We prepare flat display parts as a service inside our customers' assembly plants, and we build and repair our own machines. We need an enclosed feeding cell with a six-axis robot arm. It takes in parts of 110 × 55 × 2 mm, each with a protective liner underneath, strips the liner, and hands accepted and rejected parts back separately.

One operator feeds and empties the cell by hand, standing at one side. The arm may stop while he is there, but must be still before he can reach it. Cells move between plants, so they must roll and then stand firm. Our fitters must be able to change any motor, gear or belt of the arm on site. The halls are dry and heated, with some dust; nothing is washed down.

Our shop mills, turns, welds, cuts and folds sheet, prints plastics and assembles electrics. Regular suppliers do casting, moulding, forging, extrusion, stamping, gear cutting, coating and circuit boards.

| Item | Target or limit |
|---|---|
| Number | 12 a year |
| Cost, parts and labour | €60,000 |
| Payload at the flange, tool included | 7 kg |
| Tool interface | ISO 9409-1-50-4-M6 |
| Outer size, doors shut | 2400 wide, 2600 deep, 2700 high |
| Mass | 700 kg |
| Height at which hands lay and take parts | 900 to 1300 mm |
| Supply | 230 V single phase, 10 A; air at 6 bar |
| Guarding | PL d, distances to ISO 13855 |
| Floor that may be kept clear beyond the cell's front and ends | 1.8 m |
| Push of anything that brings parts out to the operator | 80 N |
| Finger gaps where such a carrier meets the frame | 25 mm, ISO 13854 |
| Customer's line | stop and guard signals on two channels, one network cable |

---

**Where the arm has to reach**

The work has four places: parts come in, liners come off, good parts go out, rejects go out. I put the infeed and both outlets along the front, the liner station at the back right, and the arm between them.

Hanging the arm from the roof would free the floor. But the roof spans 2000 mm, and even a solid 40 mm aluminium bar would sag 4.5 mm under 400 N (FL³/48EI). So the arm stands on a pedestal of 150 × 150 × 5 steel tube, bolted through the deck into two bearers. A J2 peak of 333 N m bends the tube to 333,000 / 135,700 mm³ = 2.5 MPa. The seat is milled after welding, and two pins locate the arm.

The farthest point is above the infeed. With the tool plumb, the wrist centre is 849 mm from J2. A 420 mm upper arm and a forearm of 440 mm with a 45 mm offset give 862 mm. An upper arm of 330 mm would give 772 mm and miss.

**Carrying 7 kg**

J2 decides. From estimated link masses, the level, stretched arm with 7 kg at the flange needs about 160 N m. A 600 W motor gives 1.91 N m × 40/32 belt × 100 reducer × 0.7 = 167 N m. J3 needs about 60 N m of its reducer's 82. With the load at the flange, J5 needs about 6 N m of 21, and J4, which also has the valve box off its axis, about 7 of 21. J6's 8.8 N m holds 7 kg up to 128 mm off its axis. J1 is upright, so its 89 N m goes into acceleration and friction.

Each axis has a bought servo motor with brake, a toothed belt and a hollow strain wave reducer with its own crossed roller bearing. A motor straight behind the J2 reducer would be simpler, but it would sweep 264 mm from the J1 axis and pass the control cabinet at 11 mm, with no room for its plugs and a cover. With the belt, the motor lies across the shoulder. The motors sit on slotted steel plates that set belt tension, so a fitter can change the J2, J3, J5 or J6 belt after taking off a cover. The J1 and J4 belts run round the arm's wires, which must first be unplugged and drawn out. J2, J3 and J5 have a second bearing on the fork's far side.

The links are sand-cast A356, milled at the seats. The upper arm from solid would start as a 31 kg block, for a link of about 8 kg with its fittings. Die-casting tools cannot pay at 12 a year. The covers are powder-printed PA12 for the same reason; the side covers seal on flat gaskets against dust.

**In, strip, out**

The infeed is a 70 mm flat belt on crowned 140 mm drums. Guide strips leave a 59 mm lane for the 55 mm parts and stand 0.5 mm over the belt, so a 2 mm part cannot slip under. Parts queue at an end stop below a camera. The drive gives the drum 14 N m, which is 14 / 0.07 = 200 N at the belt; a queue of thin parts needs a few newtons.

The gripper has two heads, each on its own air cylinder, so one trip carries two parts. Two 20 mm cups at 0.8 bar vacuum hold each part with at most 2 × 314 × 0.08 = 50 N. For the liners I considered a gripping blade, but it must find an edge on every part. Sticky tape needs none: the arm presses the parts on tape over an anvil and lifts them off. Two turns of the bare 38 mm spool wind in 239 mm, enough for two liners of 110 mm.

Parts leave on two aluminium trays, each on two 12 mm shafts with a 350 mm stroke. A 20 mm cylinder at a locked 2.2 bar pushes with 314 mm² × 0.22 = 69 N. An electric screw would need force limiting to be as gentle. The trays stop 25 mm short of the rails at both ends, and the left one runs 25 mm clear of the conveyor.

**Guarding an open front**

A light curtain is the obvious guard. The whole stop takes about 0.39 s: scanner or curtain, safety controller, and 0.30 s allowed for the arm. At 1600 mm/s that is 624 mm in front of the arm's permitted space, beyond the front frame. The left tray and the conveyor's nose also lie outside that frame.

So a safety laser scanner hangs under the deck and sweeps the floor at 60 mm height. Its margin is 624 + 1176 + 100 = 1900 mm round the arm's space. Someone in the field stops only the arm; belt and trays run on. A person on the deck is above the scan plane, so the arm restarts only after a reset button is pressed and the field then clears.

**Frame, cables and building it**

A welded frame would be stiffer, but it needs a fixture and machining, and every later bracket means drilling. At 12 a year and this cost, sawn 40 mm T-slot profile wins, with folded 1.2 mm steel panels and a 6 mm steel deck. Castors roll the cell; levelling feet then lift it off them. At the 700 kg limit, four castors carry 175 kg each on average on a flat floor. On an uneven one, two opposite castors could take 350 kg each, too much for 250 kg castors. So they are rated for 400 kg, with cast nylon wheels, and only 88 mm high; taller ones would lift the frame and the scan plane.

The arm's wires rise through J1, pass the left sides of J2 and J3, and run through a tube in J4. Six thin hoses go on through the hollow wrist. The controller stands in an upper compartment; its cables come down a duct and cross the deck in conduit, partly under covers.

Base and deck come first, then posts, castors and scanner. The arm is built on a bench from the base out and lowered onto its pins. Cabinet, liner station, conveyor and trays follow, then the roof, the cables and the last panels. A hinged rear door gives access to cabinet and liner station.

**Check**

- Payload 7 kg: not shown. With the load's centre at the flange J2 needs about 160 of its 167 N m, on estimated masses, and a centre 100 mm further out takes the other 7. So the links are to be weighed, and lightened if need be. The 5 mm casting walls and the bearings' tilting load are to be proved.
- Tool interface: met for the threads, the 31.5 mm recess, the pin's place and the 63 mm outside. The flange is 80 mm across where it covers the reducer, and a tool that centres on the standard's outside would not fit that, so the front is turned down to 63 mm. The recess is 4 mm deep, the threads 9 mm and the turned front 7 mm, to be checked against the standard.
- Size: met at about 2170 wide, 2320 deep and 2446 high, over buttons, door pull and signal tower; 2400, 2600 and 2700 are allowed.
- Mass: met by estimate, 620 kg of 700; to be weighed.
- Hand height: met within 900 to 1300 mm, belt 1165 mm and trays 1017 mm, or 1041 mm once raised.
- Supply: met for air at 6 bar, not shown for current. The wiring counts on 4 A at 230 V, 2 of them for the arm, but the arm's motors are rated 1850 W in all, 8 A before losses. Its draw must be worked out against the 10 A. The 24 V supply is tight: 4.85 A of 5 A with the tape running, so it must be a size larger.
- Guarding: not shown yet at the front and ends: with 3 kg the arm's stop takes 0.28 s of the 0.30 s allowed, on estimated masses. It must be measured, and the speed cut if it is longer. Scanner and safety controller reach PL d; the chain through the arm's controller is still to be calculated. Missed at the rear door: 0.33 s × 1600 = 528 mm is needed, and the arm's space begins 440 mm behind it, so the door needs a lock or a proven slower opening. With 7 kg at full stretch J2 needs about (9.5 + 6.1) × 4.9 / (333 − 160) = 0.44 s, more than I allow; with 3 kg it needs (9.5 + 2.6) × 4.9 / (333 − 124) = 0.28 s. So a safety-rated speed limit in the arm's controller, not in the model yet, must hold tools that weigh over 3 kg with their load to half speed, 0.22 s.
- Clear floor: met, 1.4 m beyond the front frame and 1.7 m at the worse end, of 1.8 m. That holds only if the whole stop is measured at 0.44 s or less. The floor must be marked and kept free.
- Tray push: met, 69 N of 80; the blow of a moving tray is to be measured.
- Finger gaps: met at both ends of the trays, 25 mm. Missed under them, where the stop collars close on the bearing blocks, and beside the left tray, which runs 9 mm from a side rail. The trays also pass 1 mm above the collars and the cylinders' end blocks, so they must be raised by 24 mm, and the stops must move to where no finger can reach them; the left tray must lose 16 mm on the rail's side, and its guide there must move in as far. Once raised, it would pass 19 mm under the large bracket that holds the tray sensor's rail to the conveyor, so a small one must take that place.
- Line signals and network: met, with guard and both stop signals on two channels each, and one Cat6 cable.
- Arm repairs on site: to be tried, above all the J1 and J4 belts.
- Cost: not costed; parts and hours must be added up before release. Profile frame, sand castings and printed covers serve it.

Weak spots remain. A cycle of two parts is planned at 11 s with the trays' travel, but the arm then waits for the operator, so he sets the pace. The camera sees the second part's far end 35° off its axis, and it looks straight down, so checking the peeled face is unproven: it needs a camera that looks up, or a pose that shows this one the face. Peeling itself needs trials. Top joint speeds ask 5000 to 6250 rpm of the motors, to be confirmed. The shoulder passes the tray rail by an estimated 5 mm, to be measured in the model round J1's whole turn. The gripper can meet the valve box on the forearm, and that box the upper arm; only taught limits prevent it, so the arm's controller must get joint limits that rule it out.

The model that follows still has the low trays, the left one too wide, bare collars, the large bracket over the left tray and the 5 A supply for 24 V, and no lock on the rear door. I won't release it for building until the tray gaps, the door, the current and the cost are settled.

design.py (build123d, millimetres) builds the pieces and their assembly, and ends with product, the parts list, where each made piece names the folder of its shop programs. Its other words: bodies: what moves as one, the first standing still; joins: how the copies of a body hold; joints: a tree, each at 0 in the pose drawn; stops: copies that meet at the end of a range; couples: gears, screws, belts and cables; order: each copy with the way it comes from, and how far; show: about six seconds of the product at work; yearly: how many are made in a year; spec: the ratings, loads, sizes and flows of such a product; drives: what moves each axis; tools: tool points with their payload; harnesses: wires and cables with their ends, holds and runs, cut to length; tolerances: datums, sizes and fits that matter, by piece. Part 1 of 7:

FILE: design.py
"""Robot feeding cell: a T-slot enclosure with a six-axis arm, a belt conveyor and two sliding trays."""
import math
from collections import defaultdict, namedtuple
from contextlib import contextmanager
from functools import cache

from build123d import *


# ---------------------------------------------------------------- Standard sizes
PITCH = {3: 0.5, 4: 0.7, 5: 0.8, 6: 1, 8: 1.25, 10: 1.5, 12: 1.75, 16: 2}  # ISO metric coarse
CLEAR = {3: 3.4, 4: 4.5, 5: 5.5, 6: 6.6, 8: 9, 10: 11, 12: 13.5, 16: 17.5}  # ISO 273 medium
CORE = {3: 2.5, 4: 3.3, 5: 4.2, 6: 5, 8: 6.8, 10: 8.5, 12: 10.2, 16: 14}  # tap drills
CAP_HEAD = {3: 5.5, 4: 7, 5: 8.5, 6: 10, 8: 13, 10: 16}  # ISO 4762
BUTTON_HEAD = {3: 5.7, 4: 7.6, 5: 9.5, 6: 10.5, 8: 14}  # ISO 7380
NUTS = {5: (8, 4.7), 16: (24, 14.8)}  # ISO 4032
KEYS = {8: (3, 1.8, 1.4), 14: (5, 3, 2.3), 15: (5, 3, 2.3)}  # DIN 6885, by shaft: width, depth in the shaft and in the hub
HEX_KEY = {3: 2.5, 4: 3, 5: 4, 6: 5, 8: 6, 10: 8}
SCREW_STANDARD = {"Cap": "ISO4762", "Button": "ISO7380", "Countersunk": "ISO10642", "Set": "ISO4026"}
DRAFT = math.tan(math.radians(1.5))  # of the sand castings
LEAD_IN = 0.5  # chamfer at seats and spigots
BEND_RADIUS = 2

X, Y, Z = Vector(1, 0, 0), Vector(0, 1, 0), Vector(0, 0, 1)
ON_BASE = (Align.CENTER, Align.CENTER, Align.MIN)
ALU, STEEL, SHEET, STAINLESS = "aluminium 6061-T6", "mild steel S235", "steel DC01", "stainless steel 304"
CREAM, WHITE, GREY, DARK = "#e4e0b4 paint", "#eeeeee paint", "#9a9c9f paint", "#2a3036 paint"

# ---------------------------------------------------------------- Parts list, places, holes and order of assembly
Cut = namedtuple("Cut", "kind at up d depth")  # a machined hole, in its piece's coordinates: from "at" down into the metal
PIECES, WHERE, BODY_OF, JOINS, JOINTS, COUPLES, DRIVES = {}, {}, {}, [], [], [], []
PLACES, CUTS, NUT_SEATS, NUT_STEPS, STOPS, HARNESSES, LOCKING, BENCH = defaultdict(list), defaultdict(list), defaultdict(list), {}, [], [], [], [[]]


def made(name, material, finish, **more):
    PIECES[name] = {"folder": name.lower().replace(" ", "_"), "material": material, "finish": finish, **more}


def bought(name, sold_as, material, finish, grams, **more):
    PIECES[name] = {"bought": sold_as, "material": material, "finish": finish, "grams": grams, **more}


def standard(name, sold_as):
    PIECES[name] = {"bought": sold_as}


def frame(origin, z=Z, x=None):
    """A place with its z, and if it matters its x, along the given directions."""
    z = Vector(z)
    return Plane(origin, x if x is not None else (X if abs(z.X) < 0.9 else Y), z).location


def point(at, x=0, y=0, z=0):
    return (at * Pos(x, y, z)).position


def way(at, direction=Z):
    return point(at, *direction) - at.position


def listed(vector):
    return [round(v, 4) + 0 for v in vector]


def ring(at, pcd, count, z=0, start=0):
    """The places of a bolt circle."""
    return [at * Rot(0, 0, start + 360 * k / count) * Pos(pcd / 2, 0, z) for k in range(count)]


def spots(at, points, z=0):
    return [at * Pos(x, y, z) for x, y in points]


def corners(x, y):
    return [(-x, -y), (x, -y), (x, y), (-x, y)]


def place(piece, at, body="cell"):
    PLACES[piece].append(at)
    copy = f"{piece}-{len(PLACES[piece])}"
    WHERE[copy], BODY_OF[copy] = at, body
    return copy


def piece_of(copy):
    return copy.rpartition("-")[0]


def step(copies, direction=None, travel=0, **more):
    entry = {"put": [copies] if isinstance(copies, str) else list(copies), **more}
    if direction is not None:
        entry.update({"from": listed(direction), "travel": travel})
    BENCH[-1].append(entry)
    return copies


def fit(piece, at, direction=None, travel=0, body="cell", **more):
    """Places a copy and puts it in at this step."""
    return step(place(piece, at, body), direction, travel, **more)


@contextmanager
def aside(name, direction=None, travel=0, **more):
    """What is fitted inside this block is built on the bench and goes in as one."""
    BENCH.append([])
    yield
    steps = BENCH.pop()
    BENCH[-1].append({"group": name, "steps": steps})
    step("@" + name, direction, travel, **more)


def join(a, b, how):
    JOINS.append([a, b, how])


def cut(piece, kind, at, up, d, depth):
    new = Cut(kind, tuple(listed(at)), tuple(listed(up)), d, round(depth, 3))
    if not any(old.kind == kind and old.d == d and math.dist(old.at, new.at) < 0.01 for old in CUTS[piece]):
        CUTS[piece].append(new)
        if kind == "tap":
            end = Vector(new.at) - Vector(new.up) * depth
            PIECES[piece].setdefault("threads", []).append({"male": False, "d": d, "pitch": PITCH[d], "from": list(new.at), "to": listed(end)})


def hole(copy, kind, at, d, depth):
    """A hole in a copy's piece, given by its place in the product."""
    local = WHERE[copy].inverse() * at
    cut(piece_of(copy), kind, local.position, way(local), d, depth)


@contextmanager
def thread_lock():
    """The screws that are fitted inside this block turn or shake, and are set in medium thread lock."""
    LOCKING.append(True)
    yield
    LOCKING.pop()


def screw(head, m, length, dry=False):
    """A size that is locked anywhere is stocked only with its thread lock. dry: for ABS and PC, which thread lock cracks."""
    name = f"{head} screw M{m}x{length}"
    name += " with thread lock" * (not dry and (bool(LOCKING) or f"{name} with thread lock" in PIECES))
    standard(name, f"{SCREW_STANDARD[head]} M{m}x{length}")
    return name


def bolt(head, m, length, seats, through, into, sunk=0, wall=None, drilled=True, travel=0):
    """Screws at these seats, through (copy, thickness) layers into a thread, or into nuts in a profile's slot.
    sunk: depth of the counterbore above the seat. wall: thickness of a wall that is tapped right through."""
    for seat in seats:
        grip = 0
        if sunk:
            hole(through[0][0], "spot", seat * Pos(0, 0, sunk), CAP_HEAD[m] + 1, sunk)
        if head == "Countersunk":
            hole(through[0][0], "sink", seat, 2.24 * m, 1.12 * m)
        for copy, thickness in through:
            if copy and drilled:
                hole(copy, "clear", seat * Pos(0, 0, -grip), CLEAR[m], thickness)
            grip += thickness
        if into in NUT_STEPS and abs(way(seat).dot(way(WHERE[into]))) < 0.5:
            NUT_SEATS[into].append((m, frame(point(seat, z=-grip - SLOT_LIP), way(seat), way(WHERE[into]))))
        elif into:
            hole(into, "tap", seat * Pos(0, 0, -grip), m, wall or length - grip + 2 * PITCH[m])
    body = BODY_OF[into or through[0][0]]
    dry = any(PIECES[piece_of(copy)].get("material") in ("ABS", "PC") for copy in (into, *(layer for layer, _ in through)) if copy)
    return step([place(screw(head, m, length, dry), seat, body) for seat in seats], way(seats[0]), max(travel, length + sunk + 2))


def copies(piece, shape):
    return [at * shape for at in PLACES[piece]]


# ---------------------------------------------------------------- Shapes that many pieces share
def turned_solid(profile):
    """A solid of revolution about z from its (radius, z) corners."""
    return Solid.revolve(Face(Wire.make_polygon([(r, 0, z) for r, z in profile])), 360, Axis.Z)


def cutter(c):
    r, over = c.d / 2, 0.5
    if c.kind == "tap":
        core, deep = CORE[c.d] / 2, c.depth + 3 * PITCH[c.d]
        profile = [(r, over), (r, -c.depth), (core, -c.depth), (core, -deep), (0, -deep - 0.6 * core)]
    elif c.kind == "pin":  # blind and reamed
        profile = [(r, over), (r, -c.depth), (r - 0.1, -c.depth), (r - 0.1, -c.depth - 2), (0, -c.depth - 2 - 0.6 * r)]
    elif c.kind == "sink":
        profile = [(r, over), (r, 0), (0, -r)]
    elif c.kind == "seat":
        profile = [(r + LEAD_IN + over, over), (r, -LEAD_IN), (r, -c.depth), (0, -c.depth)]
    else:
        deep = c.depth + over * (c.kind in ("clear", "ream"))
        profile = [(r, over), (r, -deep), (0, -deep)]
    return turned_solid([(0, over), *profile]).moved(frame(c.at, c.up))


def machine(piece):
    """Cuts a piece's listed bores and screw holes from the part that is being built."""
    for kinds in (("bore", "cored"), ("seat",), ("spot", "sink"), ("clear", "tap", "ream", "pin")):
        tools = [cutter(c) for c in CUTS[piece] if c.kind in kinds]
        if tools:
            add(tools, mode=Mode.SUBTRACT)


def outline_edges(circles, insets=None, z=0):
    """The arcs and runs of an outline that goes anticlockwise round circles (x, y, radius) like a belt; a negative radius is a hollow.
    insets: how far it is drawn in at each circle."""
    insets = insets or [0] * len(circles)
    normals = []
    for (x0, y0, r0, *_), (x1, y1, r1, *_) in zip(circles, circles[1:] + circles[:1]):
        normals.append(math.atan2(y1 - y0, x1 - x0) - math.acos((r0 - r1) / math.hypot(x1 - x0, y1 - y0)))

    def on(k, angle):
        x, y, r = circles[k][:3]
        return Vector(x + (r - insets[k]) * math.cos(angle), y + (r - insets[k]) * math.sin(angle), z)

    edges = []
    for k, circle in enumerate(circles):
        a, b, following = normals[k - 1], normals[k], (k + 1) % len(circles)
        sweep = (b - a) % math.tau if circle[2] > 0 else -((a - b) % math.tau)
        edges.append(Edge.make_three_point_arc(on(k, a), on(k, a + sweep / 2), on(k, b)))
        start, end = on(k, b), on(following, b)
        if insets[k] == insets[following]:
            edges.append(Edge.make_line(start, end))
        else:
            lead = Vector(-math.sin(b), math.cos(b), 0) * (end - start).length / 3
            edges.append(Edge.make_bezier(start, start + lead, end - lead, end))
    return edges


def outline(circles, insets=None, z=0):
    return Wire(outline_edges(circles, insets, z))


def rounded(x0, y0, x1, y1, r, *more):
    """The corner circles of a rounded rectangle."""
    return [(x0 + r, y0 + r, r, *more), (x1 - r, y0 + r, r, *more), (x1 - r, y1 - r, r, *more), (x0 + r, y1 - r, r, *more)]


def prism(circles, z0, z1, inset=0):
    return Solid.extrude(Face(outline(circles, [inset] * len(circles), z0)), (0, 0, z1 - z0))


def pillow(circles, half, wall=0, reach=None, power=4):
    """A cast form, parted at y = 0. Its side view runs round circles (x, z, radius, crown); toward y = half it is drawn in
    by the draft and by each circle's crown. With wall: the room inside it. reach: where it is cut off on each side."""
    reach = reach or half - wall
    crowned = any(len(c) > 3 and c[3] for c in circles)
    levels = [reach * k / 5 for k in range(6)] if crowned else [0, reach]
    wires = [outline(circles, [wall + DRAFT * y + (c[3] if len(c) > 3 else 0) * (y / (half - wall / 2)) ** power for c in circles], y) for y in levels]
    side = Solid.make_loft(wires, ruled=not crowned).transform_shape(Plane.XZ.reverse_transform)
    return side.fuse(side.mirror(Plane.XZ)).solid()


def block(x0, x1, y0, y1, z0, z1):
    return Solid.make_box(x1 - x0, y1 - y0, z1 - z0, Plane((x0, y0, z0)))


def rod(d, z0, z1, x=0, y=0):
    return Solid.make_cylinder(d / 2, z1 - z0, Plane((x, y, z0)))


def turned(piece):
    with BuildPart() as part:
        with BuildSketch(Plane.XZ):
            Polygon(*TURNED[piece], align=None)
        revolve(axis=Axis.Z)
        machine(piece)
    return part.part


def stepped(outside, inside=()):
    """The section of a turned piece from its (diameter, from z, to z) steps, with the free edges chamfered."""
    def side(steps, sign):
        points, c = [], LEAD_IN
        for k, (d, z0, z1) in enumerate(steps):
            if sign < 0 and d < 10:  # only drilled
                return [(d / 2, z0), (d / 2, z1)]
            before = steps[k - 1][0] if k else d - sign * 9
            after = steps[k + 1][0] if k + 1 < len(steps) else d - sign * 9
            points += [(d / 2 - sign * c, z0), (d / 2, z0 + c)] if sign * (d - before) > 2 * c else [(d / 2, z0)]
            points += [(d / 2, z1 - c), (d / 2 - sign * c, z1)] if sign * (d - after) > 2 * c else [(d / 2, z1)]
        return points
    return side(outside, 1) + (side(inside, -1)[::-1] if inside else [(0, outside[-1][2]), (0, outside[0][1])])


TURNED, FLATS, SHEETS, SAWN = {}, {}, {}, {}


def flat(name, material, finish, circles, thickness, windows=()):
    """Lists a flat piece on z = 0, with an outline and windows that run round circles."""
    made(name, material, finish)
    FLATS[name] = (circles, thickness, windows)


def plate(piece):
    circles, thickness, windows = FLATS[piece]
    with BuildPart() as part:
        extrude(Face(outline(circles), [outline(w) for w in windows]), amount=thickness, dir=Z)
        machine(piece)
    return part.part


def sheet(name, material, finish, path, y0, y1, thickness, cut_outs=()):
    """Lists a strip from y0 to y1 that is folded along a path of (x, z) corners; the metal lies to the left of the path."""
    made(name, material, finish)
    SHEETS[name] = (path, y0, y1, thickness, cut_outs)


def folded(piece):
    path, y0, y1, thickness, cut_outs = SHEETS[piece]
    with BuildPart() as part:
        points = [Vector(x, z) for x, z in path]
        runs = [(b - a).normalized() for a, b in zip(points, points[1:])]
        lefts = [Vector(-run.Y, run.X) for run in runs]
        mitres = [lefts[0], *((a + b) / (1 + a.dot(b)) for a, b in zip(lefts, lefts[1:])), lefts[-1]]
        inner = [p + m * thickness for p, m in zip(points, mitres)]
        with BuildSketch(Plane.XZ.offset(-y0)) as section:
            add(Face(Wire.make_polygon(points + inner[::-1])))
            for k in range(1, len(points) - 1):
                turns_left = runs[k - 1].cross(runs[k]).Z > 0
                for corner, inside in ((points[k], not turns_left), (inner[k], turns_left)):
                    fillet(section.vertices().sort_by_distance(corner)[0], BEND_RADIUS + (0 if inside else thickness))
        extrude(amount=y1 - y0, dir=Y)
        if cut_outs:
            add(list(cut_outs), mode=Mode.SUBTRACT)
        machine(piece)
    return part.part


def sawn(name, material, finish, width, height, length, wall=0):
    """Lists a piece of flat bar or square tube that stands on z = 0."""
    made(name, material, finish)
    SAWN[name] = (width, height, length, wall)


def stock_bar(piece):
    width, height, length, wall = SAWN[piece]
    with BuildPart() as part:
        with BuildSketch():
            if wall:
                RectangleRounded(width, height, 2 * wall)
                RectangleRounded(width - 2 * wall, height - 2 * wall, wall, mode=Mode.SUBTRACT)
            else:
                Rectangle(width, height)
        extrude(amount=length)
        machine(piece)
    return part.part


def lathe(name, material, finish, outside, inside=()):
    """Lists a turned piece by its steps."""
    made(name, material, finish)
    TURNED[name] = stepped(outside, inside)


def unit(piece, *solids, less=()):
    """The outside of a bought unit."""
    with BuildPart() as part:
        add(list(solids))
        if less:
            add(list(less), mode=Mode.SUBTRACT)
        machine(piece)
    return part.part


# ---------------------------------------------------------------- Screws, bearings, pulleys and belts
def socket_screw(m, length, head, top, key):
    with BuildPart() as part:
        add(turned_solid([(0, -length), (m / 2 - 0.4, -length), (m / 2, 0.4 - length), (m / 2, head[0][1]), *head[1:], (0, top)]))
        with BuildSketch(Plane.XY.offset(top)):
            RegularPolygon(key / 2, 6, major_radius=False)
        extrude(amount=-0.4 * m, mode=Mode.SUBTRACT)
    return part.part


def make_cap_screw(m, length):
    r = CAP_HEAD[m] / 2
    return socket_screw(m, length, [(0, 0), (r, 0), (r, 0.9 * m), (0.9 * r, m)], m, HEX_KEY[m])


def make_button_screw(m, length):
    r, h = BUTTON_HEAD[m] / 2, 0.55 * m
    return socket_screw(m, length, [(0, 0), (r, 0), (r, 0.15 * h), (0.8 * r, 0.65 * h), (0.45 * r, h)], h, 0.62 * m)


def make_countersunk_screw(m, length):
    return socket_screw(m, length, [(0, -0.62 * m), (1.12 * m, 0)], 0, 0.62 * m)


def make_set_screw(m, length):
    return socket_screw(m, length, [(0, 0)], 0, m / 2)


def hexagon(across, z0, z1):
    corner = across / math.sqrt(3)
    return Solid.extrude(Face(Wire.make_polygon([(corner * math.cos(k * math.pi / 3), corner * math.sin(k * math.pi / 3), z0) for k in range(6)])), (0, 0, z1 - z0))


def make_nut(m):
    across, height = NUTS[m]
    return unit("Nut", hexagon(across, 0, height), less=[rod(m, 0, height)])


def nut(m, at, body="cell", travel=15):
    standard(f"Nut M{m}", f"ISO4032 M{m}")
    return fit(f"Nut M{m}", at, way(at), travel, body)


def make_washer(bore, outside, thickness):
    return unit("Washer", rod(outside, 0, thickness), less=[rod(bore, 0, thickness)])


def key_bar(shaft_d, z0, z1):
    """A parallel key with round ends, as it lies in a shaft on the side of -x."""
    width, depth, _ = KEYS[shaft_d]
    ends = [(z0 + width / 2, 0, width / 2), (z1 - width / 2, 0, width / 2)]
    return prism(ends, 0, width).moved(frame((depth - shaft_d / 2, 0, 0), -X, Z))


def make_dowel(d, length):
    return unit("Dowel", turned_solid(stepped([(d, 0, length)])))


def ground_pin(d, length):
    name = f"Ground pin {d}x{length}"
    standard(name, f"ISO2338 {d}x{length}")
    return name


def dowel(d, length, at, fast, depth, wall):
    """A pin pressed so deep into a hole through a copy's wall."""
    name = ground_pin(d, length)
    hole(fast, "ream", at, d, wall)
    join(fit(name, at * Pos(0, 0, -depth), way(at), depth + 3, BODY_OF[fast]), fast, "press")


def set_screw(hub, at, shaft_d, hub_d, m=4):
    """A set screw in a hub, along the x of a place on the shaft's axis."""
    length = 8 if hub_d - shaft_d >= 16 else 4
    radial = at * Rot(0, 90, 0)
    hole(hub, "tap", radial * Pos(0, 0, hub_d / 2), m, (hub_d - shaft_d) / 2 + 1)
    with thread_lock():
        return fit(screw("Set", m, length), radial * Pos(0, 0, shaft_d / 2 + length), way(radial), hub_d, BODY_OF[hub])


DOG_D, DOG_LENGTH, DOG_THREAD = 2.5, 2, 4
bought("Dog screw", "set screw with dog point ISO 4028 M4 x 6, with thread lock", "alloy steel", "blackened steel", 0.4,
       threads=[{"male": True, "d": 4, "pitch": PITCH[4], "from": [0, 0, 0], "to": [0, 0, -DOG_THREAD]}])


def make_dog_screw():
    return unit("Dog screw", make_set_screw(4, DOG_THREAD), rod(DOG_D - 0.05, -DOG_THREAD - DOG_LENGTH, -DOG_THREAD))


def dog_screws(hub, shaft, at, shaft_d, hub_d):
    """Two set screws in a hub, whose dog points stand in holes through the wall of a hollow shaft."""
    for turn in (0, 180):
        radial = at * Rot(0, 0, turn) * Rot(0, 90, 0)
        hole(hub, "tap", radial * Pos(0, 0, hub_d / 2), 4, (hub_d - shaft_d) / 2 + 1)
        hole(shaft, "clear", radial * Pos(0, 0, shaft_d / 2), DOG_D, DOG_LENGTH)
        fit("Dog screw", radial * Pos(0, 0, shaft_d / 2 + DOG_THREAD), way(radial), 15, BODY_OF[hub])


def make_bearing_ring(bore, outside, width, flange=0, outer=False):
    split, track = bore / 2 + (outside - bore) * 0.16, width / 4
    rib = [(split, width), (split, width - track), (split + 0.8, width - track), (split + 0.8, track), (split, track), (split, 0)]
    rim = [(outside / 2 + 1.1, 0), (outside / 2 + 1.1, flange), (outside / 2, flange)] if flange else [(outside / 2, 0)]
    profile = [*rim, (outside / 2, width), *((r + 0.05, z) for r, z in rib)] if outer else [(bore / 2, 0), (bore / 2, width), *rib]
    with BuildPart() as part:
        add(turned_solid(profile))
    return part.part


def bearing(size, at, shaft, housing, direction, travel=20, pressed=None):
    """A sealed ball bearing (bore, outside, width, and the thickness of its flange if it has one) between two bodies."""
    name, rings = "Bearing {}x{}".format(*size), []
    for word, share, body in (("inner", 0.35, shaft), ("outer", 0.65, housing)):
        grams = round(share * 0.0042 * size[2] * (size[1] ** 2 - size[0] ** 2), 1)
        bought(f"{name} {word} ring", "sealed ball bearing {} x {} x {}, radial".format(*size) + ", flanged" * (len(size) > 3), "bearing steel", "bright steel", grams)
        rings.append(place(f"{name} {word} ring", at, body))
    step(rings, direction, travel)
    if pressed:
        join(rings[1], pressed, "press")
    return rings


Belt = namedtuple("Belt", "pitch width face land back tooth hub")  # HTD belts; face: the pulley over its flanges
HTD5, HTD5_WIDE, HTD3 = Belt(5, 10, 14, 0.57, 1.2, 2.1, 8), Belt(5, 15, 19, 0.57, 1.2, 2.1, 8), Belt(3, 6, 9, 0.38, 0.8, 1.15, 8)
SMALL, LARGE = 32, 40  # teeth of the motor's pulley and of the driven one


def pitch_radius(belt, teeth):
    return teeth * belt.pitch / math.tau


def centres(belt, teeth):
    """The distance between the two pulleys that a belt of so many teeth gives."""
    free = (teeth - (SMALL + LARGE) / 2) * belt.pitch / 4
    return free + math.sqrt(free ** 2 - (pitch_radius(belt, LARGE) - pitch_radius(belt, SMALL)) ** 2 / 2)


def make_pulley(piece, belt, teeth, bore, hub_d, keyed):
    """Only the motor's pulley has flanges: the belt is laid round it, and then slides onto the large one from the side."""
    tip, flange = pitch_radius(belt, teeth) - belt.land, 1 if teeth == SMALL else 0
    with BuildPart() as part:
        with BuildSketch(Plane.XY.offset(flange)):
            Circle(tip)
            with PolarLocations(tip - belt.tooth + 0.3 * belt.pitch - 0.1, teeth):
                SlotCenterPoint((belt.pitch / 2, 0), (0, 0), 0.64 * belt.pitch, mode=Mode.SUBTRACT)
        extrude(amount=belt.face - 2 * flange)
        if flange:
            with Locations((0, 0, 0), (0, 0, belt.face - flange)):
                Cylinder(tip + 0.6 * belt.pitch, flange, align=ON_BASE)
        if hub_d:
            add(rod(hub_d, -belt.hub, 0))
        Hole(bore / 2, 2 * belt.face)
        if keyed:
            width, _, depth = KEYS[bore]
            add(block(-bore / 2 - depth, 0, -width / 2, width / 2, -belt.hub, belt.face), mode=Mode.SUBTRACT)
        machine(piece)
    return part.part


def pulley(name, belt, teeth, bore, hub_d=0, keyed=False):
    grams = round(0.002 * belt.face * ((2 * pitch_radius(belt, teeth)) ** 2 - bore ** 2) + 0.002 * belt.hub * max(hub_d ** 2 - bore ** 2, 0))
    if name not in PIECES:
        bought(name, f"timing pulley HTD {belt.pitch}M, {teeth} teeth, {'two' if teeth == SMALL else 'no'} flanges, {belt.width} mm belt, bore {bore}" + " with keyway" * keyed, "aluminium", "aluminium", grams)
    return name


def make_timing_belt(belt, teeth):
    """Round the large pulley at the origin and the small one on +x. The teeth are drawn on the straight runs only"""
    span, large, small = centres(belt, teeth), pitch_radius(belt, LARGE), pitch_radius(belt, SMALL)
    loop, lean = [(0, 0, large), (span, 0, small)], math.degrees(math.asin((large - small) / span))
    first = 0.3 * large + belt.pitch
    with BuildPart() as part:
        with BuildSketch():
            add(Face(outline(loop, [-belt.back] * 2), [outline(loop, [belt.land] * 2)]))
            along = [first + k * belt.pitch for k in range(int((span - 2 * first) / belt.pitch) + 1)]
            with Locations([Rot(0, 0, -s * lean) * Pos(x, s * (large - belt.land - belt.tooth / 2 + 0.2)) for s in (1, -1) for x in along]):
                Rectangle(0.5 * belt.pitch, belt.tooth + 0.4)
        extrude(amount=belt.width / 2, both=True)
    return part.part


def timing_belt(name, belt, teeth, at, body):
    sold_as = f"timing belt HTD {belt.pitch}M, {belt.pitch} mm pitch, {belt.width} wide, endless, {teeth * belt.pitch} long, {teeth} teeth"
    bought(name, sold_as, "rubber", "black rubber", round(teeth * belt.pitch ** 2 * belt.width * 0.0007, 1), flexible=True)
    return fit(name, at, body=body, in_place="wound")  # it is slipped over the pulleys while the motor is slack


def hinge(name, on, moves, at, limits=None, **more):
    JOINTS.append({"name": name, "type": "hinge", "on": on, "moves": moves, "at": listed(at.position), "axis": listed(way(at)), **({"range": limits} if limits else {}), **more})


def slide(name, on, moves, at, travel, **more):
    JOINTS.append({"name": name, "type": "slide", "on": on, "moves": moves, "at": listed(at.position), "axis": listed(way(at)), "range": [0, travel], **more})


# ================================================================ The arm
# Each link has x forward, y to its left and z up when the upper arm stands upright and the forearm level.
ARM_AT = Vector(1285, 365, 580)  # middle of the mounting face
J2_OUT, J2_HEIGHT, UPPER_ARM, J4_OFFSET, FOREARM, FLANGE_OUT = 50, 345, 420, 45, 440, 73
J1_POSE, J2_POSE, J3_POSE, J6_POSE = 68, -28, -21, 50  # as it stands; J2 is positive forward, J3 and J5 upward
J5_POSE = J2_POSE - J3_POSE - 90  # the tool hangs plumb
J1_RANGE, J2_RANGE, J4_RANGE, J5_RANGE, J6_RANGE = (-170, 170), (-80, 135), (-190, 190), (-120, 120), (-360, 360)
J3_RANGE = (-59, 190)  # on the upper arm; with J2 this gives the forearm -194 to +270 degrees from level
WALL, COVER_WALL, GASKET, GASKET_GAP = 5, 2.5, 1, 0.8

BASE = Pos(ARM_AT) * Rot(0, 0, 180)
SHOULDER = BASE * Rot(0, 0, J1_POSE)
UPPER = SHOULDER * Pos(J2_OUT, 0, J2_HEIGHT) * Rot(0, J2_POSE, 0)
ELBOW = UPPER * Pos(0, 0, UPPER_ARM) * Rot(0, -J3_POSE, 0)
FORE = ELBOW * Pos(FOREARM, 0, J4_OFFSET)  # at the wrist centre
WRIST = FORE * Rot(0, -J5_POSE, 0)
TOOL = WRIST * frame((FLANGE_OUT, 0, 0), X, Y) * Rot(0, 0, J6_POSE)  # z out of the flange

# Flat hollow strain wave units with crossed roller bearing and seals: output face on z = 0, body below
Reducer = namedtuple("Reducer", "size od pcd count m body neck flange rear length bore out_d out_pcd in_d in_pcd grams")
SIZE_32 = Reducer(32, 142, 130, 12, 5, 116, 16, 10, 39, 44, 36, 97, 68, 54, 45, 3200)
SIZE_25 = Reducer(25, 110, 100, 12, 4, 88, 14, 8, 33, 37, 29, 74, 54, 44, 36.5, 1550)
SIZE_20 = Reducer(20, 90, 81, 8, 4, 70, 13, 7, 30, 34, 21, 62, 46, 38, 31, 900)
SIZE_17 = Reducer(17, 80, 72, 8, 3, 62, 12, 5, 23, 25, 14, 52, 41, 30, 22, 520)
PILOT, SPIGOT_WALL = 3, 1.5  # how deep the output stands in its link, and the input's spigot in its pulley; the spigot's wall
REDUCER_TORQUE = {"J1": "rated 118 N m", "J2": "high-torque type, rated 178 N m", "J3": "high-torque type, rated 82 N m",
                  "J4": "rated 25 N m", "J5": "high-torque type, rated 21 N m", "J6": "rated 8.8 N m"}
# AC servo motors: flange face on z = 0, shaft up
Motor = namedtuple("Motor", "watts torque side length pilot pcd m shaft_d shaft plate grams plugs plug_side plugs_at")
MOTOR_600 = Motor(600, 1.91, 60, 150, 50, 70, 5, 14, 30, 5, 2100, ("Micro-Fit 2x3", "JST PH 6"), -Z, 150)
MOTOR_400 = Motor(400, 1.27, 60, 120, 50, 70, 5, 14, 30, 5, 1650, ("Micro-Fit 2x3", "JST PH 6"), X, 109)
MOTOR_150 = Motor(150, 0.48, 40, 94, 30, 46, 3, 8, 22, 3, 700, ("Micro-Fit 2x3", "JST GH 6"), Y, 84)
BELT_TEETH = {"J1": 88, "J2": 90, "J3": 110, "J4": 72, "J5": 120, "J6": 156}
J1_SPAN, J2_SPAN, J3_SPAN = (centres(HTD5, BELT_TEETH[j]) for j in ("J1", "J2", "J3"))
J4_SPAN, J5_SPAN, J6_SPAN = (centres(HTD3, BELT_TEETH[j]) for j in ("J4", "J5", "J6"))

# Base
FOOT, FOOT_HEIGHT, FOOT_BOLTS, BASE_HALF, BASE_TOP, J1_FACE = 190, 16, 160, 83, 190, 202
BOX_REAR, BOX_PAD, BOX_HALF, BOX_TOP = -190, -85, 66, 128  # the rear box, which holds the J1 motor and the sockets
HATCH = (-33, 34, 33, 106)  # service opening on the right side
FOOT_PINS, FOOT_PIN_D = 89, 6  # a round and a diamond pin set the arm on its pedestal
# The J1 stop: a buffer under the shoulder's rear meets the finger of a bar on the base's front at 171 degrees either way
STOP_PAD, STOP_BAR, STOP_FINGER, STOP_THICK, STOP_SCREWS = BASE_HALF + 1, (30, 163, 179), 5, 20, 18  # the bar's half width, bottom and top
BUFFER_AT, BUFFER_D, BUFFER_LUG = 98, 20, 18
# With an axis at 0, a gauge pin drops through two holes this far from it. J4 and J6 are set by a gauge on the links' milled sides and the flange's pin
ZERO_PIN, ZERO_AT = 4, {"J1": 78, "J2": 70, "J3": 55, "J5": 39}
# Shoulder
CHEEK_IN, CHEEK_OUT, CHEEK_R, TURNTABLE_R, SHOULDER_BOTTOM, SHOULDER_DECK = 63, 86, 80, 84, 192, 216
J2_BELT_ANGLE = 41  # below the rearward level
J2_MOTOR = (J2_OUT - J2_SPAN * math.cos(math.radians(J2_BELT_ANGLE)), J2_HEIGHT - J2_SPAN * math.sin(math.radians(J2_BELT_ANGLE)))
SHOULDER_TAIL, SHOULDER_TAIL_R = 125, 57  # the cheek's lobe round the motor: its distance from J2, and radius
SHOULDER_CABLE_HOLE = (-8, 254)
# Upper arm
BARREL_R, BARREL_HALF, PRONG_R, PRONG_IN, PRONG_OUT = 64, 61, 64, 57, 82
FORK_DEPTH, FORK_SADDLE, FORK_FALL = 137, 70, 34  # the crotch is a half round between the prongs, and falls away to front and rear on this radius, so far
FLARE = (135, 187)  # where it widens from the barrel to the prongs
UPPER_SIDE = [(0, 0, BARREL_R, 3), (352, 135, -300, 14), (-242, 270, 300, 5), (0, UPPER_ARM, PRONG_R, 1), (242, 270, 300, 5), (-352, 135, -300, 14)]
# Elbow
ELBOW_HALF, ELBOW_REAR, ELBOW_NOSE, J4_FACE = 55, -48, 167, 171
ELBOW_SIDE = [(-56, -26, 34, 6), (48, -50, 10, 1), (68, -19, -10, 9), (185, 26, 35, 26), (185, 66, 35, 26), (-46, 57, 44, 23)]  # a square box hangs between the prongs
ELBOW_CABLE_HOLE = (32, 34)  # y, z in the rear wall
# Forearm, from the wrist centre
FORE_HALF, FORE_GAP, FORE_ROOT, FORE_TIP_R, CROTCH_R = 49, 41.5, -268, 46, 86
FORE_SIDE = [(-285, -29, 25, 15), (0, 0, FORE_TIP_R, 1), (-285, 29, 25, 15)]
HUB_D, HUB_LENGTH, HUB_SCREWS = 80, 30, (-256, -245)
FORE_PADS, FORE_PAD_TOP, FORE_CABLE_HOLE, CROTCH_HOLE = [(-215, -18), (-215, 18), (-110, -18), (-110, 18)], 56, -215, 24
# Wrist
WRIST_HALF, WRIST_R, WRIST_END, SADDLE_HALF, SADDLE_R = 40, 45, 47, 18, 31
MITRE_MODULE, MITRE_TEETH, MITRE_FACE, MITRE_BACK = 1.25, 28, 7, 30

made("Base casting", "aluminium A356", DARK)
made("Shoulder casting", "aluminium A356", GREY)
made("Upper arm casting", "aluminium A356", GREY)
made("Elbow casting", "aluminium A356", WHITE)
made("Forearm casting", "aluminium A356", WHITE)
made("Wrist casting", "aluminium A356", WHITE)


def along_x(profile, z=0):
    return turned_solid(profile).moved(frame((0, 0, z), X))


def window(circles, y0, y1):
    """A cored opening in a side wall, from y0 outward to y1, with draft."""
    wires = [outline(circles, [DRAFT * abs(y - y0)] * len(circles), -y) for y in (y0, y1)]
    return Solid.make_loft(wires, ruled=True).transform_shape(Plane.XZ.reverse_transform)


def round_window(x, z, d, y0, y1):
    return Solid.make_cone(d / 2, d / 2 - DRAFT * abs(y1 - y0), abs(y1 - y0), Plane((x, y0, z), z_dir=(0, y1 - y0, 0)))


def motor_window(motor, x, z):
    half = motor.side / 2 + 3
    return rounded(x - half, z - half, x + half, z + half, 6)


def between(x0, x1, z0, z1, stock, half=70):
    """The room between machined end faces; with stock, the drafted faces of the pattern."""
    if stock:
        more = stock + half * DRAFT
        return pillow(rounded(x0 - more, z0 - more, x1 + more, z1 + more, 4), half + 20)
    return block(x0, x1, -200, 200, z0, z1)


def casting(piece, skin, hollows):
    with BuildPart() as part:
        add(skin)
        for hollow in hollows:
            add(hollow, mode=Mode.SUBTRACT)
        machine(piece)
    return part.part


def base_cone(less=0):
    return turned_solid([(0, -20), (103 - less, -20), (100 - less, 60), (TURNTABLE_R - less, BASE_TOP), (TURNTABLE_R - 3 - less, 210), (0, 210)])


def base_skin(stock=0):
    with BuildPart() as skin:
        add(pillow(rounded(-BASE_HALF, -15, BASE_HALF, 205, 6), BASE_HALF))
        add(base_cone(), mode=Mode.INTERSECT)
        add(pillow(rounded(BOX_PAD - 12, -15, -50, BOX_TOP, 3), BOX_HALF - 0.5))
        add(pillow(rounded(BOX_REAR - 15, -15, BOX_PAD, BOX_TOP + 15, 3), BOX_HALF) & between(BOX_REAR, 0, -30, BOX_TOP, stock))
        add(pillow(rounded(-FOOT / 2, -15, FOOT / 2, FOOT_HEIGHT + 2, 4), FOOT / 2))
        add(window(rounded(HATCH[0] - 13, HATCH[1] - 12, HATCH[2] + 13, HATCH[3] + 12, 8), -60, -BASE_HALF - 2))
        half, low, high = STOP_BAR
        add(pillow(rounded(BASE_HALF - 14, low - 2, STOP_PAD + 10, high + 1, 3), half) & between(0, STOP_PAD, 100, 220, stock, half - 10))
        add(between(-250, 250, 0, BASE_TOP, stock, 90), mode=Mode.INTERSECT)
    return skin.part


def base_hollows():
    deck = J1_FACE - SIZE_32.neck - SIZE_32.flange - 12
    room = pillow(rounded(-BASE_HALF + 6, -30, BASE_HALF - 6, deck, 6), BASE_HALF - 7) & base_cone(6)
    box = pillow(rounded(BOX_REAR + 9, -30, -40, BOX_TOP - 8, 6), BOX_HALF - WALL)
    motor = pillow(rounded(-J1_SPAN - 34, 100, -J1_SPAN + 34, BOX_TOP + 30, 4), 32)
    belt = pillow(rounded(-J1_SPAN, BOX_TOP + 9, -40, deck - 2, 4), 37)
    sockets = pillow(rounded(BOX_REAR - 25, 22, BOX_REAR + 20, 106, 6), 50)
    return [room, box, motor, belt, sockets, window(rounded(*HATCH, 6), -60, -BASE_HALF - 25)]


def make_base_casting():
    return casting("Base casting", base_skin(), base_hollows())


def shoulder_skin(stock=0):
    turn = math.radians(J2_BELT_ANGLE)
    tail = (J2_OUT - SHOULDER_TAIL * math.cos(turn), J2_HEIGHT - SHOULDER_TAIL * math.sin(turn), SHOULDER_TAIL_R, 1)
    side = [(-62, 195, 26, 4), (52, 200, 32, 10), (J2_OUT, J2_HEIGHT, CHEEK_R, 1), tail]
    flare = [(0, 170), (TURNTABLE_R - 1, 170), (TURNTABLE_R, 195), (102, 205), (142, 234), (175, 300), (175, 440), (0, 440)]
    with BuildPart() as skin:
        add(pillow(side, CHEEK_OUT, reach=CHEEK_OUT + stock))
        add(turned_solid(flare), mode=Mode.INTERSECT)
        add(pillow(rounded(-BUFFER_AT - 12, SHOULDER_BOTTOM - 10, -70, SHOULDER_BOTTOM + BUFFER_LUG, 4), 11))
        add(between(-200, 200, SHOULDER_BOTTOM, 460, stock), mode=Mode.INTERSECT)
    return skin.part


def shoulder_hollows():
    gap = pillow(rounded(-135, SHOULDER_DECK + 2, 160, 455, 8), CHEEK_IN)
    motor = motor_window(MOTOR_600, *J2_MOTOR)
    return [gap, window(motor, -55, -CHEEK_OUT - 25), window(motor, 55, CHEEK_OUT + 25), round_window(*SHOULDER_CABLE_HOLE, 30, 55, CHEEK_OUT + 25)]


def make_shoulder_casting():
    return casting("Shoulder casting", shoulder_skin(), shoulder_hollows())


def upper_arm_front(barrel, prong, stock=0):
    """The upper arm's outline from the front, drawn through it."""
    low, high = FLARE
    with BuildSketch(Plane.YZ) as view:
        with BuildLine():
            for s in (1, -1):
                Polyline((0, -90), (s * (barrel + stock), -90), (s * (barrel + stock), low - 12), (s * barrel, low - 8))
                Bezier((s * barrel, low - 8), (s * barrel, low + 25), (s * (prong - 6), high - 22), (s * prong, high - 4))
                Polyline((s * prong, high - 4), (s * (prong + stock), high), (s * (prong + stock), 510), (0, 510))
        make_face()
    return Solid.extrude(view.sketch.face().moved(Pos(-100, 0, 0)), (200, 0, 0))


def upper_arm_skin(stock=0):
    return pillow(UPPER_SIDE, PRONG_OUT, reach=PRONG_OUT + 4) & upper_arm_front(BARREL_HALF, PRONG_OUT, stock)


def upper_arm_gap(more=0):
    crotch, half = UPPER_ARM - FORK_DEPTH, PRONG_IN + more
    with BuildPart() as gap:
        with BuildSketch(Plane.YZ):
            with Locations((0, crotch + PRONG_IN)):
                Circle(half)
                Rectangle(2 * half, 2 * FORK_DEPTH, align=(Align.CENTER, Align.MIN))
        revolve(axis=Axis((0, 0, crotch - FORK_SADDLE), Y))
        add(pillow(rounded(-130, crotch - FORK_FALL - more, 130, 540, 12), PRONG_OUT), mode=Mode.INTERSECT)
    return gap.part


def upper_arm_hollows():
    with BuildPart() as room:
        add(pillow(UPPER_SIDE, PRONG_OUT, WALL))
        add(upper_arm_front(BARREL_HALF - WALL, PRONG_OUT - 8), mode=Mode.INTERSECT)
        add(upper_arm_gap(WALL), mode=Mode.SUBTRACT)
        add(rod(2 * PRONG_R + 12, -100, 100).moved(frame((0, 0, UPPER_ARM), Y)), mode=Mode.SUBTRACT)
        for s in (1, -1):  # thick walls for the J2 output and bearing
            add(rod(2 * BARREL_R + 4, BARREL_HALF - 15, 70).moved(frame((0, 0, 0), Y * s)), mode=Mode.SUBTRACT)
    motor = motor_window(MOTOR_400, 0, UPPER_ARM - J3_SPAN)
    return [room.part, upper_arm_gap(), window(motor, -60, -PRONG_OUT - 25), window(motor, 60, PRONG_OUT + 25)]


def make_upper_arm_casting():
    return casting("Upper arm casting", upper_arm_skin(), upper_arm_hollows())


@cache
def elbow_form(wall=0, reach=None):
    return pillow(ELBOW_SIDE, ELBOW_HALF, wall, reach, power=3)


def elbow_skin(stock=0):
    return elbow_form(0, ELBOW_HALF + stock) & between(ELBOW_REAR, ELBOW_NOSE, -100, 150, stock, 50)


def elbow_hollows():
    with BuildPart() as room:
        add(elbow_form(WALL))
        add(block(ELBOW_REAR + 10, J4_FACE - SIZE_20.rear, -60, 60, -100, 150), mode=Mode.INTERSECT)
        for s in (1, -1):  # thick walls for the J3 output and bearing
            add(rod(92, ELBOW_HALF - 13, 70).moved(frame((0, 0, 0), Y * s)), mode=Mode.SUBTRACT)
    z = J4_OFFSET - J4_SPAN
    return [room.part, pillow(rounded(ELBOW_REAR - 25, z - 23, ELBOW_REAR + 25, z + 23, 3), 21.5)]


def make_elbow_casting():
    return casting("Elbow casting", elbow_skin(), elbow_hollows())


def forearm_skin(stock=0):
    with BuildPart() as skin:
        add(pillow(FORE_SIDE, FORE_HALF, reach=FORE_HALF + stock))
        for x in sorted({x for x, _ in FORE_PADS}):  # pads for the valve box
            add(pillow(rounded(x - 14, 36, x + 14, FORE_PAD_TOP + 8, 3), 25) & between(-300, 0, 0, FORE_PAD_TOP, stock, 10))
        add(between(FORE_ROOT, 100, -100, 100, stock, 40), mode=Mode.INTERSECT)
    return skin.part


def forearm_hollows():
    with BuildPart() as room:
        add(pillow(FORE_SIDE, FORE_HALF, WALL, FORE_GAP))
        add(block(FORE_ROOT + HUB_LENGTH + 2, -CROTCH_R - WALL, -60, 60, -60, 60), mode=Mode.INTERSECT)
    gap = pillow([(-CROTCH_R + 19, -50, 20), (50, -50, 20), (50, 50, 20), (-CROTCH_R + 19, 50, 20)], FORE_GAP)
    notch = pillow([(-CROTCH_R - 11, CROTCH_HOLE - 11, 3), (-50, CROTCH_HOLE - 11, 3), (-50, 62, 3), (-CROTCH_R - 3, 62, 3)], 20)  # for the tool's hoses
    windows = []
    for span, side in ((J5_SPAN, -1), (J6_SPAN, 1)):  # opposite each motor's plate there is room for a finger at its plugs
        windows += [window(motor_window(MOTOR_150, -span, 0), side * 35, side * (FORE_HALF + 25)),
                    window(rounded(-span - 23, -27.5 - 4.5 * side, -span + 23, 27.5 - 4.5 * side, 6), -side * 35, -side * (FORE_HALF + 25))]
    return [room.part, gap, notch, *windows]


def make_forearm_casting():
    return casting("Forearm casting", forearm_skin(), forearm_hollows())


def wrist_skin(stock=0):
    with BuildPart() as skin:
        add(pillow([(0, 0, WRIST_R, 1), (58, -37, 6, 1), (58, 37, 6, 1)], WRIST_HALF, reach=WRIST_HALF + stock))
        add(along_x([(0, -60), (70, -60), (70, 14), (47, 38), (42.5, 46), (42, 70), (0, 70)]), mode=Mode.INTERSECT)
        add(between(-100, WRIST_END, -100, 100, stock, 30), mode=Mode.INTERSECT)
    return skin.part


def wrist_hollows():
    saddle = pillow(rounded(-70, -70, 18, 70, 6), SADDLE_HALF) - rod(2 * SADDLE_R, -50, 50).moved(frame((0, 0, 0), Y))
    return [saddle]


def make_wrist_casting():
    return casting("Wrist casting", wrist_skin(), wrist_hollows())


# ---------------------------------------------------------------- Covers: printed at this yearly number
# Side covers lie on z = 0, with the joint at the origin and x toward the motor: outline, section (how far it is drawn in at each height), screws.
Cover = namedtuple("Cover", "circles section screws")
COVERS = {
    "Shoulder": Cover([(0, 0, 76.5), (SHOULDER_TAIL, 0, 53.5)], [(0, 0), (1, 22), (15, 36)], [(58, -61.5), (58, 61.5), (96, -54.5), (96, 54.5)]),
    "Upper arm": Cover([(0, 0, 60), (J3_SPAN, 0, 50)], [(0, 0), (1, 12), (4.5, 23), (11, 31), (22, 36), (40, 38)], [(48, -50), (48, 50), (J3_SPAN + 10, -42), (J3_SPAN + 10, 42)]),
    "Forearm": Cover([(0, 0, 43.3), (247, -19, 17), (247, 19, 17)], [(0, 0), (0.5, 11), (2.5, 21), (6.5, 28.5), (12, 33)], [(50, -35.5), (50, 35.5), (152, -32.5), (152, 32.5), (236, -30), (236, 30)]),
}
COVER_SEAT, BOSS_D = 4, 10
# A curved step sweeps down across each forearm cover: its centre, its radius at the foot and at the top, and the cover's height on the wrist's side of it
FORE_STEP_AT, FORE_STEP_R, FORE_STEP_FOOT = (190, -130), (167, 155), 26
FORE_COVER_FALL = [(150, 33.2), (210, 26.5), (270, 11)]  # from the step it falls away toward the elbow on an arc: x, height
ELBOW_COVER_SCREWS = [(-34, -28), (34, -28), (-26, 82), (26, 82)]  # y, z
HOOD_SIDE = [(-85, 200, 5), (55, 200, 5), (50, 224, 10), (-15, 279, 12), (-80, 281, 10)]
HOOD_SCREWS, HOOD_POSTS, HOOD_HOOK = [(68, -42), (68, 42)], 6, -78  # two lugs on posts in front, and a lip under the J2 motor
BELT_COVER_TOP, BELT_COVER_SCREWS = 168, [(-180, -56), (-180, 56), (-104, -56), (-104, 56)]
for link in COVERS:
    made(f"{link} gasket", "rubber NBR", "black rubber")
for name in ("Shoulder cover", "Upper arm cover", "Left forearm cover", "Right forearm cover", "Elbow cover"):
    made(name, "PA12", WHITE)
made("Shoulder hood", "PA12", GREY)
made("Base belt cover", "PA12", DARK)
flat("Base floor plate", STEEL, DARK, rounded(BOX_REAR, -BOX_HALF, BOX_REAR + 69, BOX_HALF, 3), 2)  # shuts the rear box where it overhangs the pedestal


def cover_dish(link, wall):
    """A side cover's outside, or with wall the room in it."""
    circles, section, _ = COVERS[link]
    points = [Vector(*p) for p in section]
    runs = [(b - a).normalized() for a, b in zip(points, points[1:])]
    inward = [X - Y, *(Vector((a + b).Y, -(a + b).X) / (1 + a.dot(b)) for a, b in zip(runs, runs[1:])), -Y / runs[-1].X]
    levels = [p + way_in * wall for p, way_in in zip(points, inward)]
    return Solid.make_loft([outline(circles, [p.X] * len(circles), p.Y) for p in levels], ruled=len(section) == 3)


def side_cover(piece, link, dish=cover_dish):
    with BuildPart() as cover:
        add(dish(link, 0))
        add(dish(link, COVER_WALL).cut(*(rod(BOSS_D, -5, 50, x, y) for x, y in COVERS[link].screws)), mode=Mode.SUBTRACT)
        machine(piece)
    return cover.part

def forearm_cover(piece, up):
    """up: the sign of the cover's y that points to the top of the forearm."""
    def dish(link, wall):
        foot, top = (r - wall / 2 for r in FORE_STEP_R)
        step_up = turned_solid([(0, -10), (400, -10), (400, FORE_STEP_FOOT - wall), (foot, FORE_STEP_FOOT - wall), (2 * top - foot, 40 - wall), (0, 40 - wall)])
        with BuildPart() as shape:
            add(cover_dish(link, wall))
            add(step_up.moved(Pos(FORE_STEP_AT[0], up * FORE_STEP_AT[1], 0)), mode=Mode.INTERSECT)
            with BuildSketch(Plane.XZ):
                with BuildLine():
                    fall = ThreePointArc(*((x, z - wall) for x, z in FORE_COVER_FALL))
                    Polyline(fall @ 1, (FORE_COVER_FALL[-1][0], 50), (FORE_COVER_FALL[0][0], 50), fall @ 0)
                make_face()
            extrude(amount=60, both=True, mode=Mode.SUBTRACT)
        return shape.part

    return side_cover(piece, "Forearm", dish)


def make_left_forearm_cover():
    return forearm_cover("Left forearm cover", 1)


def make_right_forearm_cover():
    return forearm_cover("Right forearm cover", -1)


def side_gasket(link):
    circles, _, screws = COVERS[link]
    with BuildPart() as gasket:
        add(prism(circles, 0, GASKET))
        add(prism(circles, 0, GASKET, COVER_WALL).cut(*(rod(BOSS_D, -1, 2, x, y) for x, y in screws)), mode=Mode.SUBTRACT)
        add([rod(CLEAR[3], -1, 2, x, y) for x, y in screws], mode=Mode.SUBTRACT)
    return gasket.part


def make_elbow_cover():
    with BuildPart() as cover:
        add(elbow_form(0, ELBOW_HALF))
        add(block(-120, ELBOW_REAR, -60, 60, -100, 150), mode=Mode.INTERSECT)
        bosses = [rod(BOSS_D, -120, 0).moved(frame((0, y, z), X)) for y, z in ELBOW_COVER_SCREWS]
        add(elbow_form(COVER_WALL).cut(*bosses), mode=Mode.SUBTRACT)
        machine("Elbow cover")
    return cover.part


def make_shoulder_hood():
    half, floor = CHEEK_IN - 0.5, SHOULDER_DECK
    with BuildPart() as hood:
        add(prism(HOOD_SIDE, -half, half).moved(Plane.XZ.location))
        add(block(-100, 100, -70, 70, floor + 4, 300), mode=Mode.INTERSECT)
        room = prism(HOOD_SIDE, -70, 70, COVER_WALL).moved(Plane.XZ.location)
        add(room, mode=Mode.SUBTRACT)
        add(block(-89, HOOD_HOOK, -half, half, floor + 4, floor + 4 + COVER_WALL))
        add([prism(rounded(58, y - 8, x + 5, y + 8, 1), floor + HOOD_POSTS, floor + HOOD_POSTS + COVER_SEAT) for x, y in HOOD_SCREWS])
        machine("Shoulder hood")
    return hood.part


def make_base_belt_cover():
    def shell(wall):
        plan = rounded(BOX_REAR + 1, 1 - BOX_HALF, -40, BOX_HALF - 1, 14)
        levels = [(BOX_TOP - wall, wall), (BELT_COVER_TOP - 16, wall + 2), (BELT_COVER_TOP - wall, wall / 2 + 12)]
        return Solid.make_loft([outline(plan, [inset] * 4, z) for z, inset in levels], ruled=True)

    with BuildPart() as cover:
        add(shell(0))
        add(shell(COVER_WALL).cut(*(rod(BOSS_D + 4, 120, 180, x, y) for x, y in BELT_COVER_SCREWS)), mode=Mode.SUBTRACT)
        add(block(-BASE_HALF - 0.5, 0, -90, 90, 100, 200) & base_cone(-0.5), mode=Mode.SUBTRACT)
        machine("Base belt cover")
    return cover.part


# ---------------------------------------------------------------- Bought drive units
def make_reducer_housing(piece, u):
    seat = u.neck + u.flange
    out, rear, sunk = u.out_d / 2 + 0.05, u.bore / 2 + 3.05, -u.neck - 4
    profile = [(out, -PILOT - 0.5), (u.body / 2 - 0.5, -PILOT - 0.5), (u.body / 2, -PILOT - 1), (u.body / 2, -u.neck), (u.od / 2, -u.neck), (u.od / 2, -seat), (u.body / 2, -seat),
               (u.body / 2, 0.5 - u.rear), (u.body / 2 - 0.5, -u.rear), (u.in_d / 2 + 0.3, -u.rear), (u.in_d / 2 + 0.3, sunk), (rear, sunk), (rear, -u.neck - 2.3), (out, -u.neck - 2.3)]
    return unit(piece, turned_solid(profile))


def make_reducer_output(piece, u):
    inside = u.bore / 2 + 3.05
    return unit(piece, turned_solid([(inside, 0), (u.out_d / 2 - 0.5, 0), (u.out_d / 2, -0.5), (u.out_d / 2, -u.neck - 2.25), (inside, -u.neck - 2.25)]))


def make_reducer_input(piece, u, stub):
    """stub: a hollow shaft for a gear, in place of the tapped end and its spigot."""
    spigot, tip = u.bore / 2 + SPIGOT_WALL, -u.length - PILOT
    end = [(12, -u.length), (12, 12 - stub), (9, 12 - stub), (9, -stub), (u.bore / 2, -stub)] if stub else [(spigot, -u.length), (spigot, tip + 0.3), (spigot - 0.3, tip), (u.bore / 2, tip)]
    shaft = u.bore / 2 + 3
    return unit(piece, turned_solid([(u.bore / 2, -1), (shaft, -1), (shaft, -u.neck - 4.05), (u.in_d / 2, -u.neck - 4.05), (u.in_d / 2, -u.length), *end]))


def reducer(joint, u, ratio, at, fixed, moving, stub=0, finish="grey steel"):
    """Places the three parts of a joint's reducer, and the hinge of its input shaft."""
    sold_as, parts = f"strain wave reducer, flat hollow unit {u.size}, {ratio} to 1, {REDUCER_TORQUE[joint]}, bore {u.bore}, with crossed roller bearing", []
    for word, share, body, look in (("housing", 0.68, fixed, finish), ("output", 0.22, moving, "bright steel"), ("input", 0.1, f"{joint} input", "bright steel")):
        name = f"{joint} reducer {word}"
        bought(name, sold_as, "alloy steel", look, round(share * u.grams))
        parts.append(place(name, at, body))
    hinge(f"{joint} input", fixed, f"{joint} input", at)
    COUPLES.append({"follows": f"{joint} input", "drive": joint, "ratio": -ratio, "between": [parts[2], parts[1]], "unit": True})
    return parts


def motor_sections(motor):
    """Where the windings and the brake end, behind the flange."""
    return round(-0.58 * motor.length), round(-0.82 * motor.length)


def motor_square(motor, z0, z1, less=0):
    half = motor.side / 2 - less
    return prism(rounded(-half, -half, half, half, motor.side / 12), z0, z1)


def make_motor_stator(piece, motor):
    end, _ = motor_sections(motor)
    return unit(piece, motor_square(motor, end, 0), rod(motor.pilot, 0, 2.5), less=[rod(0.5 * motor.side + 1, end + 5, -12), rod(motor.shaft_d + 0.1, end, 3)])


def make_motor_rotor(piece, motor):
    end, _ = motor_sections(motor)
    return unit(piece, rod(motor.shaft_d, 6 - motor.length, motor.shaft), rod(0.5 * motor.side, end + 5.05, -12.05), key_bar(motor.shaft_d, 4, motor.shaft - 1))


def make_motor_brake(piece, motor):
    top, end = motor_sections(motor)
    return unit(piece, motor_square(motor, end, top, 0.5), less=[rod(motor.shaft_d + 1, end, top)])


SOCKET_SIZES = {"Micro-Fit 2x3": (10.2, 7.2, 6), "JST PH 6": (14.1, 4.8, 4.5), "JST GH 6": (9.1, 4.5, 3)}


def socket_room(plug, at):
    width, height, depth = SOCKET_SIZES[plug]
    return block(-width / 2, width / 2, -height / 2, height / 2, -depth, 1).moved(at)


def motor_sockets(motor):
    """The mouths of the power and the encoder socket in the end cap."""
    middle = -Z * motor.plugs_at + motor.plug_side * (0 if motor.plug_side == -Z else motor.side / 2 - 1)
    return [frame(middle, motor.plug_side) * Pos(s * motor.side / 4.4, 0, 0) for s in (-1, 1)]


def make_motor_encoder(piece, motor):
    _, top = motor_sections(motor)
    return unit(piece, motor_square(motor, -motor.length, top, 1), less=[rod(motor.shaft_d + 1, 5 - motor.length, top), *map(socket_room, motor.plugs, motor_sockets(motor))])


# Motor plates: z = 0 on the motor's flange; outline, slots for the holding screws, and the slots' direction
J2_PLATE_SLOTS, PLATE_SLOTS, SMALL_PLATE_SLOTS = [(42, -14), (42, 14), (-2, 42)], [(-18, -41), (18, -41), (18, 41), (-18, 41)], [(0, -29), (0, 29)]
J3_PLATE_SLOTS = [(-42, -20), (-42, 20), (40, 0)]
MOTOR_PLATES = {
    "J1 motor plate": (MOTOR_400, rounded(-32, -47, 32, 47, 6), PLATE_SLOTS, 0),
    "J2 motor plate": (MOTOR_600, [(-24, -24, 6), (42, -23, 7), (42, 18, 7), (0, 42, 7), (-24, 26, 6)], J2_PLATE_SLOTS, J2_BELT_ANGLE),
    "J3 motor plate": (MOTOR_400, [(-42, -24, 7), (24, -25, 6), (39, 0, 7.5), (24, 25, 6), (-42, 24, 7)], J3_PLATE_SLOTS, 0),
    "Wrist motor plate": (MOTOR_150, [(-17, -17, 4), (0, -28, 6), (17, -17, 4), (17, 17, 4), (0, 28, 6), (-17, 17, 4)], SMALL_PLATE_SLOTS, 0),
}


def slot(x, y, angle, width, travel):
    dx, dy = travel / 2 * math.cos(math.radians(angle)), travel / 2 * math.sin(math.radians(angle))
    return [(x - dx, y - dy, width / 2), (x + dx, y + dy, width / 2)]


for name, (motor, circles, slots, angle) in MOTOR_PLATES.items():
    flat(name, STEEL, "zinc steel", circles, motor.plate, [slot(x, y, angle, CLEAR[4 if motor.side > 40 else 3], 3) for x, y in slots])
MOTORS = {}


def belt_drive(joint, plate_name, at, housing, wall, belt, driven, pulley_z, hub_out=False):
    """A motor on its slotted plate at this place, with its pulley, and the belt to the driven pulley."""
    motor, _, slots, _ = MOTOR_PLATES[plate_name]
    body, rotor = BODY_OF[housing], f"{joint} motor"
    sold_as = f"AC servo motor {motor.watts} W, {motor.torque} N m, 200 V, keyed shaft, with 24 V brake {motor.torque} N m and 17 bit absolute encoder"
    with aside(f"{joint} motor", way(at), motor.length + 10):
        parts = []
        for word, share, finish in (("stator", 0.52, "black paint"), ("rotor", 0.18, "bright steel"), ("brake", 0.24, "grey steel"), ("encoder", 0.06, "black plastic")):
            name = f"Motor {motor.watts} W {word}"
            if name not in PIECES:
                bought(name, sold_as, "steel", finish, round(share * motor.grams))
            parts.append(place(name, at, rotor if word == "rotor" else body))
        step(parts)
        carrier = fit(plate_name, at, way(at), motor.shaft + 5, body)
        hole(carrier, "clear", at * Pos(0, 0, motor.plate), motor.pilot + 0.2, motor.plate)
        bolt("Button", motor.m, 12 if motor.m == 5 else 8, ring(at, motor.pcd, 4, motor.plate, 45), [(carrier, motor.plate)], parts[0])
        seat = at * Pos(0, 0, pulley_z) * (Pos(0, 0, belt.face) * Rot(180, 0, 0) if hub_out else Pos())
        small = fit(pulley(f"Motor pulley {belt.pitch}M", belt, SMALL, motor.shaft_d, 2 * motor.shaft_d + 2, keyed=True), seat, way(at), motor.shaft + 5, rotor)
        set_screw(small, seat * Pos(0, 0, -belt.hub / 2), motor.shaft_d, 2 * motor.shaft_d + 2)
    m = 4 if motor.side > 40 else 3
    bolt("Button", m, 12 if m == 4 else 10, spots(at, slots, motor.plate), [(carrier, motor.plate)], housing, wall=wall, drilled=False)
    middle = point(at, z=pulley_z + belt.face / 2)
    centre = WHERE[driven].position + way(at) * (middle - WHERE[driven].position).dot(way(at))
    loop = timing_belt(f"{joint} timing belt", belt, BELT_TEETH[joint], frame(centre, way(at), (middle - centre).normalized()), body)
    hinge(rotor, body, rotor, at)
    COUPLES.append({"follows": rotor, "drive": BODY_OF[driven], "between": [small, driven], "belt": loop})
    MOTORS[joint] = (motor, at, parts)


def input_pulley(joint, u, belt, at, shaft):
    """The large pulley, centred on a reducer's input spigot and screwed to its end."""
    seat = at * Pos(0, 0, -u.length) * Rot(180, 0, 0)
    large = fit(pulley(f"Reducer pulley {u.size}", belt, LARGE, u.bore), seat, way(seat), 20, f"{joint} input")
    hole(large, "seat", seat * Rot(180, 0, 0), u.bore + 2 * SPIGOT_WALL + FIT, PILOT + 0.2)
    grip = belt.face - 4
    bolt("Cap", 3, 16 if grip > 6 else 10, ring(seat, u.in_pcd, 4, grip, 45), [(large, grip)], shaft, sunk=4)
    return large


def drive(joint, rated, peak, speed, **more):
    """rated: the lesser of the reducer's own rating and of the motor's torque times the gearing at 70%. peak: the drive's current limit, within the peaks of both.
    The ranges are the controller's safety-rated limits; J1 has a stop behind them, and the other axes' buffers are left out"""
    DRIVES.append({"joint": joint, "by": MOTORS[joint][2][:2], "rated": rated, "peak": peak, "speed": speed, "brake": True, **more})


# ---------------------------------------------------------------- Turned pieces of the joints
J2_BEARING, J3_BEARING, J4_BEARING, J5_BEARING, PINION_BEARING = (80, 100, 10), (60, 78, 10), (25, 37, 7), (40, 52, 7), (8, 16, 5)
TUBE_BEARING = (19.05, 25.4, 4)  # in the J4 pulley; it carries the rear end of the guide tube
FIT, GLUE_GAP = 0.02, 0.1  # play of a spigot in its seat or grip of a bearing in it; play of a tube that is centred on a shim and set in retaining compound
PILOT_PLAY, END_FLOAT = 0.2, 0.5  # a trunnion finds its place in its bearing before it is screwed tight, and only the reducer locates the link
Trunnion = namedtuple("Trunnion", "bearing pilot flange pcd count m reach thick")  # reach: from the fork's outer face to the link's side
